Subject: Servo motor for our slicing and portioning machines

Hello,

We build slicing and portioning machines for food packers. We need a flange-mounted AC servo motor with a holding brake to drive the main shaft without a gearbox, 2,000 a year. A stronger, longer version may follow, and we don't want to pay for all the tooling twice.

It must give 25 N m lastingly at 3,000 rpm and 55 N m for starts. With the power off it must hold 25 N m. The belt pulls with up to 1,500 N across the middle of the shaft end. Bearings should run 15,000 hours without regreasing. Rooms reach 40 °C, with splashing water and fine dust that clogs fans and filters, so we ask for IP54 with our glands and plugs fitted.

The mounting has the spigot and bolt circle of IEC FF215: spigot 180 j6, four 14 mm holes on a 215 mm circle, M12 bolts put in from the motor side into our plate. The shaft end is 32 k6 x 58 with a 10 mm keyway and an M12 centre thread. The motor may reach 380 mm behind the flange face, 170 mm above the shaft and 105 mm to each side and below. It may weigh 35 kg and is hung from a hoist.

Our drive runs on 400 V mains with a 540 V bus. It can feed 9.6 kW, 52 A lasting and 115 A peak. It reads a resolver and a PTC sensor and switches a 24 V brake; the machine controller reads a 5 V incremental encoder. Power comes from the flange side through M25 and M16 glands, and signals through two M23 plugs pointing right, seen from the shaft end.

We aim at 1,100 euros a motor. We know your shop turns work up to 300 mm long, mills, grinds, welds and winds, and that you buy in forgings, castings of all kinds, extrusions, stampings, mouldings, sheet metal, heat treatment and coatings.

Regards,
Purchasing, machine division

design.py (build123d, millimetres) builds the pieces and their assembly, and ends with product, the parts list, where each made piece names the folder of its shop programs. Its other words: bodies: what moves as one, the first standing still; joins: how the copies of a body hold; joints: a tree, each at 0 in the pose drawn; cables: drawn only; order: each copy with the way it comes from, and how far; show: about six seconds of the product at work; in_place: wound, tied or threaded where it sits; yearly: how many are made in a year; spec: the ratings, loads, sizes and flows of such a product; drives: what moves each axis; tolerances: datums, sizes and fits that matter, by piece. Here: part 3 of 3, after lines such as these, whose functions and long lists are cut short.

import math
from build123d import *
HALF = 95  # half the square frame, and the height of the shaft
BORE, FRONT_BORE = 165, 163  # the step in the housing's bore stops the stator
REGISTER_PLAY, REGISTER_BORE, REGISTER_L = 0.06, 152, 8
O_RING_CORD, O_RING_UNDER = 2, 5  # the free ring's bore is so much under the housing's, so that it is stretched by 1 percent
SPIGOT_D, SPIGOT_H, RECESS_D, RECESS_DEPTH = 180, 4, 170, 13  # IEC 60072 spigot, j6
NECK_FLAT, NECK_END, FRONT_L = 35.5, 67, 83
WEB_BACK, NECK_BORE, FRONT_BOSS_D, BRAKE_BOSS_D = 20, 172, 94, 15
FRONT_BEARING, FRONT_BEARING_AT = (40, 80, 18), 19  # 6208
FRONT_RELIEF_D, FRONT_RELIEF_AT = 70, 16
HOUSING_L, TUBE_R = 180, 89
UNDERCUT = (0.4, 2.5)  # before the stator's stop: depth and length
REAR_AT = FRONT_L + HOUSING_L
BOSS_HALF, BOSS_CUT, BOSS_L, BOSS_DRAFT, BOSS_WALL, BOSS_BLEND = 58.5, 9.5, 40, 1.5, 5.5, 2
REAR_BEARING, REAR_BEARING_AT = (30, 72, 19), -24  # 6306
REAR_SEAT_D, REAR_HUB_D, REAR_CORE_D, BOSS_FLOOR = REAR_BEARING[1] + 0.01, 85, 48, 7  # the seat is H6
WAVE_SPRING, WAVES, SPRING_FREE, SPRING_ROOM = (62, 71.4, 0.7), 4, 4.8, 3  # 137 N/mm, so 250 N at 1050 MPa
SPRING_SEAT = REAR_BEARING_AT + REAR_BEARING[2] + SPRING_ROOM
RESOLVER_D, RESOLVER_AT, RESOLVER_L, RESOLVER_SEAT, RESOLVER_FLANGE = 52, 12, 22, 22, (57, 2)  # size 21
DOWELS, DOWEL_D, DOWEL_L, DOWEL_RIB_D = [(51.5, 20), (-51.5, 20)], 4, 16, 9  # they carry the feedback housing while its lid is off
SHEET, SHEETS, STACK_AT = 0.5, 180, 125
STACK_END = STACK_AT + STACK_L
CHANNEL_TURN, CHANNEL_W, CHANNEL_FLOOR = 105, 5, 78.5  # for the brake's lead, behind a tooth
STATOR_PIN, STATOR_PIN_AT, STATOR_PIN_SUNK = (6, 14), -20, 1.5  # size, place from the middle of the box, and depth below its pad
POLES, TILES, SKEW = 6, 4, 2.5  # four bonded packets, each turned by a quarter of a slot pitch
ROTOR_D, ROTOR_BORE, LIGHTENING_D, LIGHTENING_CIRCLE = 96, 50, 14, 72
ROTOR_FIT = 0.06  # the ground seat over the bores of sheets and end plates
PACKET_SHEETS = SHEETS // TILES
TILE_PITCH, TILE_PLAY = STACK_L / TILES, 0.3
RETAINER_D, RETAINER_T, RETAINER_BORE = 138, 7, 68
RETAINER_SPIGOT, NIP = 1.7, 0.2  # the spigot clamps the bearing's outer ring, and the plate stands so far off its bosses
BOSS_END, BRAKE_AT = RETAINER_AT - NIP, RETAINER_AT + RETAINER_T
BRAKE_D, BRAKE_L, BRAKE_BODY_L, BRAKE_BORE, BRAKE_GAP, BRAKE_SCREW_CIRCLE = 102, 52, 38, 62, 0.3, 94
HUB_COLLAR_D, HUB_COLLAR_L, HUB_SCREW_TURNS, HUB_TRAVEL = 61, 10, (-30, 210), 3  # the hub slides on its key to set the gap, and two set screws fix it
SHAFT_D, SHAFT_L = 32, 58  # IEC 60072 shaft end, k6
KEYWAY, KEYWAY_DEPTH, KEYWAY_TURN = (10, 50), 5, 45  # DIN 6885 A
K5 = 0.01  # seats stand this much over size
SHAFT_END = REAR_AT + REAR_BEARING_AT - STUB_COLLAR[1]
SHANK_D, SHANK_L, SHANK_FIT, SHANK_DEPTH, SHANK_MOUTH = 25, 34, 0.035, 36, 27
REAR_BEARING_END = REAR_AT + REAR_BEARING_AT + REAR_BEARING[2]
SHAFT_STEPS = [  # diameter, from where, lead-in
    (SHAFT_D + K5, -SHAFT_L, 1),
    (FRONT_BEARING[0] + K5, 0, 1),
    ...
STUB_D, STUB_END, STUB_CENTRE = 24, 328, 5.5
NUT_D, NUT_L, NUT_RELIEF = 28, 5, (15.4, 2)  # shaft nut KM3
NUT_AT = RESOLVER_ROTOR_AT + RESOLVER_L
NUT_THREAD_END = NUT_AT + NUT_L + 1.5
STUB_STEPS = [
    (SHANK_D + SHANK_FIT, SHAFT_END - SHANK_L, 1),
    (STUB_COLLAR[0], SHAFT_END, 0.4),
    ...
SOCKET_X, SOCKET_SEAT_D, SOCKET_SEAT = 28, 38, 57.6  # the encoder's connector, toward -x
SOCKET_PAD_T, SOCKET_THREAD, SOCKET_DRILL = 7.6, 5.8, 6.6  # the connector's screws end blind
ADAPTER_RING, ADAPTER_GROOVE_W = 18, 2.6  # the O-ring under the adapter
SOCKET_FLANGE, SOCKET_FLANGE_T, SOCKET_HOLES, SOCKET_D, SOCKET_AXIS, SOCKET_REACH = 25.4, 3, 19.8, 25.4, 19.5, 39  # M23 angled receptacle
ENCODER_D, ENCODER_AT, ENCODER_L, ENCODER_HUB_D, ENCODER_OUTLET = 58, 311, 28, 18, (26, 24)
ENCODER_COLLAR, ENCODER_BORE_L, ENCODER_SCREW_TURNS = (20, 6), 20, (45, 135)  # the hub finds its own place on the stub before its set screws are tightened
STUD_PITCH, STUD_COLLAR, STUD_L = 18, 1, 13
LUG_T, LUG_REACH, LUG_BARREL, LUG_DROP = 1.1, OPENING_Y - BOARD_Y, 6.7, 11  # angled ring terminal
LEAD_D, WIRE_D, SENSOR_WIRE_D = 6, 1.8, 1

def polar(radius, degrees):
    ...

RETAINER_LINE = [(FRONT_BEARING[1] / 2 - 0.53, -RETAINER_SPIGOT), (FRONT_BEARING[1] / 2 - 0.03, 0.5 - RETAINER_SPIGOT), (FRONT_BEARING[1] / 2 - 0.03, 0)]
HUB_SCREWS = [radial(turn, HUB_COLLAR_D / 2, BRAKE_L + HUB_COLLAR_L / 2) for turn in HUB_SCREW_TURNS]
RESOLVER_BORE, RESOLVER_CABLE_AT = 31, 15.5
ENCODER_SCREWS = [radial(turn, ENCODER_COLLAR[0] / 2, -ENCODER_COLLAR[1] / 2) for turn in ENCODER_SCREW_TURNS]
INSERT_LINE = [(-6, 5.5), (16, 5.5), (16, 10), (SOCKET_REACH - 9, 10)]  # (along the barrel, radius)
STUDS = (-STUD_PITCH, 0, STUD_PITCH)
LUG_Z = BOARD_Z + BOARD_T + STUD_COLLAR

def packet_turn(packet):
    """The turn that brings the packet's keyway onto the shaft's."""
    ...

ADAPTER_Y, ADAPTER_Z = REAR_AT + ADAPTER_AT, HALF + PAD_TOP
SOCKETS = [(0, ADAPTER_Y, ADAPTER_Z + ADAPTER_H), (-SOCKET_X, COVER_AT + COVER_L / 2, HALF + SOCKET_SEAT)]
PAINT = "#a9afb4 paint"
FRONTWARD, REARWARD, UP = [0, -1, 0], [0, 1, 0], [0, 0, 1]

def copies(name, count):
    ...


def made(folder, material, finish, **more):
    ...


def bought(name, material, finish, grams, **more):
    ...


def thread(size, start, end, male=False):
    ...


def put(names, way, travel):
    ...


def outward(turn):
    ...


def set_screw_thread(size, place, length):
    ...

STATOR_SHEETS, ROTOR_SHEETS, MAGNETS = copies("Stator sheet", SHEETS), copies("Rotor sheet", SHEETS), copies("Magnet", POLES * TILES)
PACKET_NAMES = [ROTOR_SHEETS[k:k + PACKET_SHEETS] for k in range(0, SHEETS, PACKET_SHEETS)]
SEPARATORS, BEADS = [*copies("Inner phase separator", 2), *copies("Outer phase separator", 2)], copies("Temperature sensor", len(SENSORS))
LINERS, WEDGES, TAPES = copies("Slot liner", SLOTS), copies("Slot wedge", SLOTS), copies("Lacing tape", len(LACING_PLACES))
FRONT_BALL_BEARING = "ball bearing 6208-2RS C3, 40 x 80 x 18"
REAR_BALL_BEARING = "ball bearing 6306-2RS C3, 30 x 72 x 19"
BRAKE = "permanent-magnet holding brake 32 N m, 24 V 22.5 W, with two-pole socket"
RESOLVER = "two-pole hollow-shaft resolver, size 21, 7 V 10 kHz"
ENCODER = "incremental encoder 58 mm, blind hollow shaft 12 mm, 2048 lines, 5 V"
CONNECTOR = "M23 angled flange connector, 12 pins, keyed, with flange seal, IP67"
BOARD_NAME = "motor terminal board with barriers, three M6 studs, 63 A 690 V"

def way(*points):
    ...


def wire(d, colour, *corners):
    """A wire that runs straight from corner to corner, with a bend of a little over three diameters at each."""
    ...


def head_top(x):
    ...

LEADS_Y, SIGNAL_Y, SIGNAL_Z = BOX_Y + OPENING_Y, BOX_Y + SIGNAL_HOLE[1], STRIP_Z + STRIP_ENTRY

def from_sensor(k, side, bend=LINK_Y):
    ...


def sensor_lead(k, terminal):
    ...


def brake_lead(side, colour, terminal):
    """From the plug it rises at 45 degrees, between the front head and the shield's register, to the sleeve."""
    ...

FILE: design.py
CABLES = [
    *[wire(LEAD_D, colour, (x, LEADS_Y, head_top(x)), (x, LEADS_Y, LUG_Z - LUG_DROP)) for x, colour in zip(STUDS, ("black", "blue", "red"))],
    sensor_lead(0, 0),
    wire(SENSOR_WIRE_D, "white", *from_sensor(0, -1), *from_sensor(1, -1)[::-1]),
    wire(SENSOR_WIRE_D, "white", *from_sensor(1, 1), *from_sensor(2, -1)[::-1]),
    sensor_lead(2, 1),
    brake_lead(-1, "red", 2),
    brake_lead(1, "blue", 3),
    {"d": 4, "finish": "grey plastic", "through": way(
        ((0, REAR_AT + RESOLVER_AT + RESOLVER_CABLE_AT, HALF + RESOLVER_D / 2), UP), ((0, ADAPTER_Y, HALF + BOSS_HALF - BOSS_WALL), UP), ((0, ADAPTER_Y, SOCKETS[0][2] + SOCKET_AXIS - INSERT_LINE[0][1]), UP))},
    {"d": 4.5, "finish": "black plastic", "through": way(
        ((-ENCODER_OUTLET[0], SOCKETS[1][1], HALF + ENCODER_OUTLET[1]), UP), ((*SOCKETS[1][:2], HALF + SOCKET_SEAT - SOCKET_PAD_T), UP), ((*SOCKETS[1][:2], SOCKETS[1][2] + SOCKET_AXIS - INSERT_LINE[0][1]), UP))},
]

product = {
    "name": "DS 100 K industrial AC servo motor",
    "yearly": 2000,
    "pieces": {
        "Housing": made("housing", "aluminium 6063-T6", PAINT),
        "Front shield": made("front_shield", "aluminium A356", PAINT),
        "Rear shield": made("rear_shield", "aluminium A356", PAINT),
        "Shaft": made("shaft", "steel C45", "steel"),
        "Feedback stub": made("feedback_stub", "steel C45", "steel", threads=[thread(17, (0, 0, NUT_AT), (0, 0, NUT_THREAD_END), True)]),
        "Stator sheet": made("stator_sheet", "electrical steel M400-50A", "dark grey steel"),
        "Rotor sheet": made("rotor_sheet", "electrical steel M400-50A", "dark grey steel"),
        "Rotor end plate": made("rotor_end_plate", "stainless steel 304", "stainless steel"),
        "Bearing retainer": made("bearing_retainer", "mild steel S235", "zinc steel"),
        "Terminal box": made("terminal_box", "aluminium A380", PAINT),
        "Box lid": made("box_lid", "aluminium A380", PAINT),
        "Feedback housing": made("feedback_housing", "aluminium A380", PAINT),
        "Feedback lid": made("feedback_lid", "aluminium A380", PAINT),
        "Connector adapter": made("connector_adapter", "aluminium 6063-T6", PAINT),
        "Lifting lug": made("lifting_lug", "mild steel S235", "zinc steel"),
        "Box gasket": made("box_gasket", "rubber NBR", "black rubber"),
        "Box lid gasket": made("box_lid_gasket", "rubber NBR", "black rubber"),
        "Feedback gasket": made("feedback_gasket", "rubber NBR", "black rubber"),
        "Rating plate": made("rating_plate", "aluminium 5052-H32", "#4b5350 paint"),
        "Lid label": made("lid_label", "PET", "#c9d0d4 plastic"),
        "Encoder label": made("encoder_label", "PET", "#b8b49a plastic"),
        "Stator winding": bought("enamelled copper wire, class 200, wound as a three-phase six-pole motor winding, 52 A", "copper", "copper", 2900),  # only the wire is bought, and the maker winds it
        "Slot liner": bought("aramid slot liner 0.25 mm, class F", "aramid paper", "#ece4cc plastic", 0.9),
        "Wire sleeve": bought("aramid insulating sleeve 0.25 mm, class F", "aramid paper", "#ece4cc plastic", 0.3),
        "Slot wedge": bought("glass polyester slot wedge, U section, class F", "glass polyester", "#cdbd8a plastic", 1.2),
        "Inner phase separator": bought("aramid phase paper 0.25 mm, strip 26 x 420, class F", "aramid paper", "#ece4cc plastic", 2.5),
        "Outer phase separator": bought("aramid phase paper 0.25 mm, strip 26 x 450, class F", "aramid paper", "#ece4cc plastic", 2.7),
        "Lacing tape": bought("glass lacing tape 3.6 mm", "glass fabric", "white fabric", 0.2),
        "Temperature sensor": bought("PTC winding sensor 145 C, one bead of a DIN 44082 triplet", "ceramic", "black plastic", 0.2),
        "Magnet": bought("sintered NdFeB arc magnet N38SH, 52 degrees x 22.2 x 4", "neodymium magnet", "nickel", 31),
        "Rotor bandage": bought("resin-impregnated glass banding tape, two layers", "glass fibre", "#d6cc8e plastic", 27),
        "Front bearing inner ring": bought(FRONT_BALL_BEARING, "steel", "steel", 120),
        "Front bearing outer ring": bought(FRONT_BALL_BEARING, "steel", "steel", 250),
        "Rear bearing inner ring": bought(REAR_BALL_BEARING, "steel", "steel", 105),
        "Rear bearing outer ring": bought(REAR_BALL_BEARING, "steel", "steel", 245),
        "Front circlip": bought("circlip DIN 471 40 x 1.75", "spring steel", "blackened steel", 6, flexible=True),
        "Rear circlip": bought("circlip DIN 471 30 x 1.5", "spring steel", "blackened steel", 3.3, flexible=True),
        "Support ring": bought("support washer DIN 988 SS 40 x 50 x 2.5", "spring steel", "steel", 14),
        "Wave spring": bought(f"wave spring washer {' x '.join(map(str, WAVE_SPRING))}, {WAVES} waves, {SPRING_FREE} free, 250 N at {SPRING_ROOM}", "spring steel", "blackened steel", 5.4, flexible=True),
        "Shaft seal": bought("radial shaft seal DIN 3760 A 40 x 55 x 7 FKM", "rubber FKM", "brown rubber", 14),
        "Front O-ring": {"bought": f"ORING {FRONT_BORE - O_RING_UNDER}x{O_RING_CORD}", "material": "rubber NBR"},
        "Rear O-ring": {"bought": f"ORING {BORE - O_RING_UNDER}x{O_RING_CORD}", "material": "rubber NBR"},
        "Bearing O-ring": {"bought": f"ORING {REAR_BEARING[1]}x{O_RING_CORD}", "material": "rubber FKM"},
        "Adapter O-ring": {"bought": f"ORING {ADAPTER_RING}x{O_RING_CORD}", "material": "rubber NBR"},
        "Bonded seal": bought("bonded sealing washer 6.7 x 11 x 2.5, steel with NBR lip", "steel", "blackened steel", 1),  # its lip is not drawn
        "Brake body": bought(BRAKE, "steel", "zinc steel", 1250, threads=[thread(5, (*polar(BRAKE_SCREW_CIRCLE / 2, 60 * k), 0), (*polar(BRAKE_SCREW_CIRCLE / 2, 60 * k), 12)) for k in range(6)]),
        "Brake armature": bought(BRAKE, "steel", "blackened steel", 610, threads=[set_screw_thread(6, place, 8) for place in HUB_SCREWS]),
        "Brake plug": bought("two-pole latching plug, keyed, 5 A 250 V, 150 C", "PA6", "black plastic", 1),
        "Rotor key": bought("parallel key DIN 6885 A 8 x 7 x 80", "steel", "steel", 34),
        "Brake key": bought("parallel key DIN 6885-3 A 14 x 6 x 22", "steel", "steel", 13),
        "Resolver stator": bought(RESOLVER, "steel", "steel", 190),
        "Resolver rotor": bought(RESOLVER, "steel", "copper", 80),
        "Resolver nut, thread lock": bought("shaft nut KM3, M17 x 1", "steel", "steel", 13, threads=[thread(17, (0, 0, 0), (0, 0, NUT_L))]),
        "Resolver cleat": bought("synchro clamp for M3", "stainless steel", "stainless steel", 2.5),
        "Encoder body": bought(ENCODER, "aluminium", "black plastic", 190),
        "Encoder hub": bought(ENCODER, "stainless steel", "stainless steel", 40, threads=[set_screw_thread(3, place, 4) for place in ENCODER_SCREWS]),
        "Connector shell": bought(CONNECTOR, "zinc", PAINT, 95),
        "Connector insert": bought(CONNECTOR, "PBT", "brass", 12),
        "Terminal board": bought(BOARD_NAME, "bakelite", "#6b3f26 plastic", 30),
        "Terminal stud": bought(BOARD_NAME, "brass", "brass", 7.8, threads=[thread(6, (0, 0, 0), (0, 0, STUD_L), True)]),
        "Cable lug": bought("crimp ring terminal, angled 90 degrees, 10 mm2, M6", "copper", "tin", 2.5),
        "Terminal strip": bought("terminal strip, four ways, 1.5 mm2, 250 V 10 A", "PA6", "white plastic", 8),
        "Lead grommet": bought("oval cable grommet 47 x 13", "silicone", "black rubber", 4),
        "Signal grommet": bought("cable grommet 12 x 9.6 x 15", "silicone", "black rubber", 1),
        "Cable bush": bought("rubber cable bush 14 x 6 x 8", "rubber NBR", "black rubber", 1.2),
        "Feedback dowel": {"bought": f"ISO2338 {DOWEL_D}x{DOWEL_L}"},
        "Stator pin": {"bought": f"ISO2338 {STATOR_PIN[0]}x{STATOR_PIN[1]}"},
        "Front shield screw, thread lock": {"bought": "ISO4762 M8x35", "finish": "zinc steel"},
        "Rear shield screw, thread lock": {"bought": "ISO4762 M8x25", "finish": "zinc steel"},
        "Retainer screw, thread lock": {"bought": "ISO4762 M6x35", "finish": "blackened steel"},
        "Brake screw, thread lock": {"bought": "ISO10642 M5x16"},
        "Brake set screw, thread lock": {"bought": "ISO4026 M6x8"},
        "Cleat screw, thread lock": {"bought": "ISO4762 M3x10"},
        "Encoder screw, thread lock": {"bought": "ISO4026 M3x4"},
        "Torque arm screw, thread lock": {"bought": "ISO4762 M3x8"},
        "Feedback screw": {"bought": "ISO4762 M5x50", "finish": "zinc steel"},
        "Adapter screw, thread lock": {"bought": "ISO7045 M4x35", "finish": "zinc steel"},
        "Connector screw, thread lock": {"bought": "ISO4762 M3x8", "finish": "zinc steel"},
        "Box screw, thread lock": {"bought": "ISO4762 M5x12"},
        "Board screw, thread lock": {"bought": "ISO7045 M3x8"},
        "Terminal washer": {"bought": "ISO7089 M6", "finish": "brass"},
        "Terminal nut": {"bought": "ISO4032 M6", "finish": "brass"},
        "Terminal spring washer": {"bought": "DIN137 M6", "finish": "zinc steel"},
        "Earth screw": {"bought": "ISO7045 M6x12", "finish": "brass"},
        "Lid washer": {"bought": "DIN137 M5", "finish": "zinc steel"},
        "Lid screw": {"bought": "ISO7045 M5x14", "finish": "zinc steel"},
    },

    "bodies": {
        "stator": ["Housing-1"],
        "rotor": ["Shaft-1", *ROTOR_SHEETS, *MAGNETS, *copies("Rotor end plate", 2), "Rotor bandage-1", "Front bearing inner ring-1", "Rear bearing inner ring-1", "Front circlip-1", "Rear circlip-1",
                  *copies("Rotor key", 2), "Feedback stub-1", "Support ring-1", "Brake armature-1", "Brake key-1", *copies("Brake set screw, thread lock", 2),
                  "Resolver rotor-1", "Resolver nut, thread lock-1", "Encoder hub-1", *copies("Encoder screw, thread lock", 2)],
    },
    "joins": [
        *[[a, b, "weld"] for a, b in zip(STATOR_SHEETS, STATOR_SHEETS[1:])],  # six laser seams along the notches in the stack's back
        *[[sheet, "Housing-1", "press"] for sheet in STATOR_SHEETS[round(UNDERCUT[1] / SHEET):]],  # shrunk in; the first sheets lie over the undercut
        *[[name, "Stator winding-1", "glue"] for name in (*LINERS, *WEDGES, *SEPARATORS, *BEADS)],  # impregnating resin
        *[[liner, STATOR_SHEETS[SHEETS // 2], "glue"] for liner in LINERS],  # the resin bonds them to every sheet
        *[["Wire sleeve-1", STATOR_SHEETS[end], "glue"] for end in (0, -1)],
        *[[tape, "Stator winding-1", "tie"] for tape in TAPES],
        *[[a, b, "glue"] for packet in PACKET_NAMES for a, b in zip(packet, packet[1:])],  # the strip's bonding varnish, baked under pressure
        *[[name, "Shaft-1", "press"] for name in (*ROTOR_SHEETS, *copies("Rotor end plate", 2), *copies("Rotor key", 2), "Front bearing inner ring-1", "Brake key-1", "Feedback stub-1")],
        ["Rear bearing inner ring-1", "Feedback stub-1", "press"],
        *[[magnet, PACKET_NAMES[k // POLES][PACKET_SHEETS // 2], "glue"] for k, magnet in enumerate(MAGNETS)],  # to the whole packet
        *[[magnet, "Rotor bandage-1", "glue"] for magnet in MAGNETS],
        ["Front circlip-1", "Shaft-1", "snap"], ["Rear circlip-1", "Feedback stub-1", "snap"], ["Brake plug-1", "Brake body-1", "snap"],
        *[[name, "Rear shield-1", "press"] for name in copies("Feedback dowel", 2)],
        ["Stator pin-1", "Housing-1", "press"],
        ["Shaft seal-1", "Front shield-1", "press"], ["Cable bush-1", "Rear shield-1", "press"], ["Cable bush-2", "Feedback housing-1", "press"],
        ["Rating plate-1", "Housing-1", "glue"], ["Lid label-1", "Box lid-1", "glue"], ["Encoder label-1", "Feedback lid-1", "glue"],
    ],
    "joints": [{"name": "shaft", "type": "hinge", "on": "stator", "moves": "rotor", "at": [0, 0, HALF], "axis": FRONTWARD}],
    "drives": [{"joint": "shaft", "by": ["Stator winding-1", "Rotor bandage-1"], "rated": 25, "peak": 55, "speed": 18000, "brake": True}],
    "cables": CABLES,
    "order": [
        put("Housing-1", UP, 200),
        put("Stator pin-1", UP, 20),  # before the housing is heated; the stack's notch then slides over it
        {"group": "stator core", "steps": [
            *[put(sheet, REARWARD, 5) for sheet in STATOR_SHEETS],  # stacked on a mandrel, then welded
            put(LINERS, REARWARD, 100),
            {"put": ["Stator winding-1"], "in_place": "wound"},
            put(WEDGES, REARWARD, 130),
            put(SEPARATORS[::2], FRONTWARD, 30),  # paper and beads go in between the phases' coils, before the heads are pressed
            put(SEPARATORS[1::2], REARWARD, 30),
            put(BEADS, REARWARD, 20),
            {"put": TAPES, "in_place": "tied"},
            put("Wire sleeve-1", outward(CHANNEL_TURN), 15)]},  # after impregnation, with the brake's lead already in it
        put("@stator core", REARWARD, 175),  # all leads are then drawn up through their openings from the open rear
        {"group": "rear end", "steps": [
            put("Rear shield-1", UP, 200),
            put(copies("Feedback dowel", 2), REARWARD, 12),
            put("Wave spring-1", FRONTWARD, 25),  # the seat centres it, and the O-ring keeps it in
            put("Bearing O-ring-1", FRONTWARD, 15),
            put("Rear O-ring-1", FRONTWARD, 25)]},
        put("@rear end", REARWARD, 35),
        put("Lifting lug-2", REARWARD, 40),
        put(copies("Rear shield screw, thread lock", 4), REARWARD, 35),
        {"group": "rotor", "steps": [
            put("Shaft-1", UP, 60),
            put("Feedback stub-1", REARWARD, 40),
            put("Rotor end plate-1", REARWARD, STUB_END - STACK_AT + 10),
            *[put(f"Rotor key-{k + 1}", outward(KEYWAY_TURN + 90 + 180 * k), 10) for k in range(2)],
            *[step for k, packet in enumerate(PACKET_NAMES) for step in (
                {"group": f"packet {k + 1}", "steps": [put(sheet, REARWARD, 5) for sheet in packet]},  # stacked on a keyed mandrel, and baked
                put(f"@packet {k + 1}", REARWARD, STUB_END - STACK_AT + 5 - TILE_PITCH * k))],  # warm
            put("Rotor end plate-2", REARWARD, STUB_END - STACK_END + 5),
            *[put(magnet, outward(packet_turn(k // POLES) + 360 / POLES * k), 10) for k, magnet in enumerate(MAGNETS)],
            {"put": ["Rotor bandage-1"], "in_place": "wound"},
            put("Brake key-1", outward(KEYWAY_TURN + 90), 10),  # the rotor is then balanced to G2.5, with half keys, by set screws in both end plates
            put(["Brake armature-1", "Brake body-1"], FRONTWARD, 170),
            put("Bearing retainer-1", FRONTWARD, 110),
            put(copies("Brake screw, thread lock", 6), FRONTWARD, 20),
            put("Support ring-1", FRONTWARD, 100),
            put(["Front bearing inner ring-1", "Front bearing outer ring-1"], FRONTWARD, 100),
            put("Front circlip-1", FRONTWARD, 80),
            # The brake's gap is set in the open with a feeler gauge: a setting ring clamps the bearing to the retainer as the shield will,
            # and the rotor stands drive end down, so that its weight takes up the end play as the wave spring will
            *[put(f"Brake set screw, thread lock-{k + 1}", outward(KEYWAY_TURN + turn), 12) for k, turn in enumerate(HUB_SCREW_TURNS)],
            put(["Rear bearing inner ring-1", "Rear bearing outer ring-1"], REARWARD, 95),
            put("Rear circlip-1", REARWARD, 75)]},
        put("@rotor", FRONTWARD, 250),  # between the centres of a guide, against the magnets' pull
        put("Brake plug-1", REARWARD, 10),  # the brake still stands free in front of the housing
        {"group": "drive end", "steps": [put("Front shield-1", UP, 200), put("Shaft seal-1", REARWARD, 95), put("Front O-ring-1", REARWARD, 10)]},
        put("@drive end", FRONTWARD, 155),  # over two guide studs in the retainer
        put("Lifting lug-1", UP, 40),
        put(copies("Front shield screw, thread lock", 4), FRONTWARD, 110),
        put(copies("Bonded seal", 6), FRONTWARD, 20),
        put(copies("Retainer screw, thread lock", 6), FRONTWARD, 55),
        put("Box gasket-1", UP, 10),
        put("Terminal box-1", UP, 50),
        put(copies("Box screw, thread lock", 4), UP, 55),
        put(["Lead grommet-1", "Signal grommet-1"], UP, 65),
        put("Terminal strip-1", UP, 45),
        put(["Terminal board-1", *copies("Terminal stud", 3)], UP, 45),
        put(copies("Board screw, thread lock", 4), UP, 45),
        put(copies("Cable lug", 3), UP, 30),
        put(copies("Terminal washer", 4), UP, 40),
        put(copies("Terminal spring washer", 4), UP, 40),
        put([*copies("Terminal nut", 3), "Earth screw-1"], UP, 50),
        put(["Resolver stator-1", "Resolver rotor-1"], REARWARD, 58),
        put("Resolver nut, thread lock-1", REARWARD, 35),
        put(copies("Resolver cleat", 3), REARWARD, 25),
        put(copies("Cleat screw, thread lock", 3), REARWARD, 30),
        put("Cable bush-1", UP, 45),
        put("Adapter O-ring-1", UP, 40),
        put("Connector adapter-1", UP, 40),
        put(copies("Adapter screw, thread lock", 2), UP, 45),
        put(["Connector shell-1", "Connector insert-1"], UP, 30),
        put(copies("Connector screw, thread lock", 8)[:4], UP, 45),
        put(["Encoder body-1", "Encoder hub-1"], REARWARD, 30),
        put(copies("Torque arm screw, thread lock", 2), REARWARD, 45),
        *[put(f"Encoder screw, thread lock-{k + 1}", outward(turn), 10) for k, turn in enumerate(ENCODER_SCREW_TURNS)],
        put("Feedback gasket-1", REARWARD, 40),
        put("Feedback housing-1", REARWARD, 40),
        put("Cable bush-2", UP, 15),
        put(["Connector shell-2", "Connector insert-2"], UP, 30),
        put(copies("Connector screw, thread lock", 8)[4:], UP, 45),
        put("Feedback gasket-2", REARWARD, 10),
        put("Feedback lid-1", REARWARD, 10),
        put(copies("Feedback screw", 4), REARWARD, 60),
        put("Box lid gasket-1", UP, 10),
        put("Box lid-1", UP, 10),
        put(copies("Lid washer", 4), UP, 10),
        put(copies("Lid screw", 4), UP, 25),
        put("Rating plate-1", [1, 0, 0], 10),
        put("Lid label-1", UP, 10),
        put("Encoder label-1", REARWARD, 10),
    ],
    "show": [{"move": {"shaft": 1080}, "seconds": 2.5}, {"move": {"shaft": 1170}, "seconds": 0.8}, {"move": {"shaft": 1260}, "seconds": 0.8}, {"move": {"shaft": 0}, "seconds": 2.5}],
    # The places of the faces from the front bearing to the rear end add up to 0.35 at the worst: the resolver bears 0.5, and the wave spring keeps 180 to 290 N
    "tolerances": {
        "Housing": {"general": "ISO 2768-mK", "datums": [[HALF - 5, 0, HOUSING_L], [BORE / 2, 0, HOUSING_L - 6]], "features": [
            {"at": [BORE / 2, 0, HOUSING_L - 6], "size": "js7", "ra": 1.6}, {"at": [FRONT_BORE / 2, 0, 6], "size": "js7", "position": 0.03, "ra": 1.6},
            {"at": [HALF - 5, 0, 0], "place": 0.05}]},
        "Front shield": {"general": "ISO 2768-mK", "datums": [[HALF - 5, 0, FRONT_L], [(FRONT_BORE - REGISTER_PLAY) / 2, 0, FRONT_L + 1]], "features": [
            {"at": [(FRONT_BORE - REGISTER_PLAY) / 2, 0, FRONT_L + 1], "size": "js7"}, {"at": [SPIGOT_D / 2, 0, -2], "size": [-0.011, 0.014]},
            {"at": [FRONT_BEARING[1] / 2, 0, FRONT_BEARING_AT + 9], "size": [-0.012, 0.018], "position": 0.03, "ra": 0.8},  # J7
            {"at": [FRONT_RELIEF_D / 2 + 2, 0, FRONT_BEARING_AT], "place": 0.03}, {"at": [FRONT_BOSS_D / 2 - 3, 0, BOSS_END], "place": 0.03}]},
        "Bearing retainer": {"general": "ISO 2768-mK", "datums": [[RETAINER_D / 2 - 5, 0, 0], [RETAINER_LINE[-1][0], 0, -0.5]], "features": [
            {"at": [RETAINER_BORE / 2 + 3, 0, -RETAINER_SPIGOT], "place": 0.03}]},
        "Rear shield": {"general": "ISO 2768-mK", "datums": [[HALF - 5, 0, 0], [(BORE - REGISTER_PLAY) / 2, 0, -1]], "features": [
            {"at": [(BORE - REGISTER_PLAY) / 2, 0, -1], "size": "js7"}, {"at": [REAR_SEAT_D / 2, 0, REAR_BEARING_AT + 4], "size": "js6", "position": 0.03, "ra": 0.8},
            {"at": [RESOLVER_D / 2, 0, RESOLVER_AT + 5], "size": "H7", "position": 0.03},
            {"at": [RESOLVER_D / 2 + 5, 0, SPRING_SEAT], "place": 0.05}, {"at": [RESOLVER_D / 2 + 3, 0, RESOLVER_SEAT], "place": 0.05}]},
        "Shaft": {"general": "ISO 2768-mK", "datums": [
            [(FRONT_BEARING[0] + K5) / 2, 0, FRONT_BEARING_AT + 9], [(ROTOR_BORE + ROTOR_FIT) / 2, 0, STACK_END], [FRONT_BEARING[0] / 2 + 1, 0, SHAFT_STEPS[2][1]]], "features": [
            *[{"at": [d / 2, 0, start + 10], "size": size, "ra": 0.4} for (d, start, _), size in zip((*SHAFT_STEPS[:2], SHAFT_STEPS[4]), ("js6", "js5", "js6"))],
            {"at": [SHANK_D / 2, 0, SHAFT_END - 10], "size": "H6", "position": 0.02}, {"at": [SHANK_D / 2 + 4, 0, SHAFT_END], "place": 0.05}]},
        "Feedback stub": {"general": "ISO 2768-mK", "datums": [
            [(REAR_BEARING[0] + K5) / 2, 0, REAR_BEARING_END - 9], [(SHANK_D + SHANK_FIT) / 2, 0, SHAFT_END - 10], [SHANK_D / 2 + 4, 0, SHAFT_END]], "features": [
            *[{"at": [STUB_STEPS[k][0] / 2, 0, STUB_STEPS[k][1] + 10], "size": "js5", "position": 0.01, "ra": 0.4} for k in (0, 2, 4, 5)],
            *[{"at": [STUB_STEPS[k][0] / 2 + 2, 0, STUB_STEPS[k][1]], "place": 0.05} for k in (2, 4)]]},
        "Rotor end plate": {"general": "ISO 2768-mK", "datums": [[ROTOR_BORE / 2 + 5, 0, 0], [ROTOR_BORE / 2, 0, 2]], "features": [{"at": [ROTOR_BORE / 2, 0, 2], "size": "js7"}]},
    },
    "spec": {
        "grams": 31000,
        "volts": 400,  # the drive's mains, which the insulation must bear, not the winding's voltage
        "ip": 54,  # once the installer's glands and plugs are in
        "watts": 9600,
        "rpm": 3000,
        "mates": [["Front shield-1", "PCD 215"], ["Terminal box-1", "M25x1.5"], ["Terminal box-1", "M16x1.5"], ["Shaft-1", "M12"]],
        "loads": [{"joint": "shaft", "newton_metres": 55}, {"on": "Shaft-1", "newtons": 1500, "way": [0, 0, -1], "at": [0, -SHAFT_L / 2, HALF]}],
    },
}
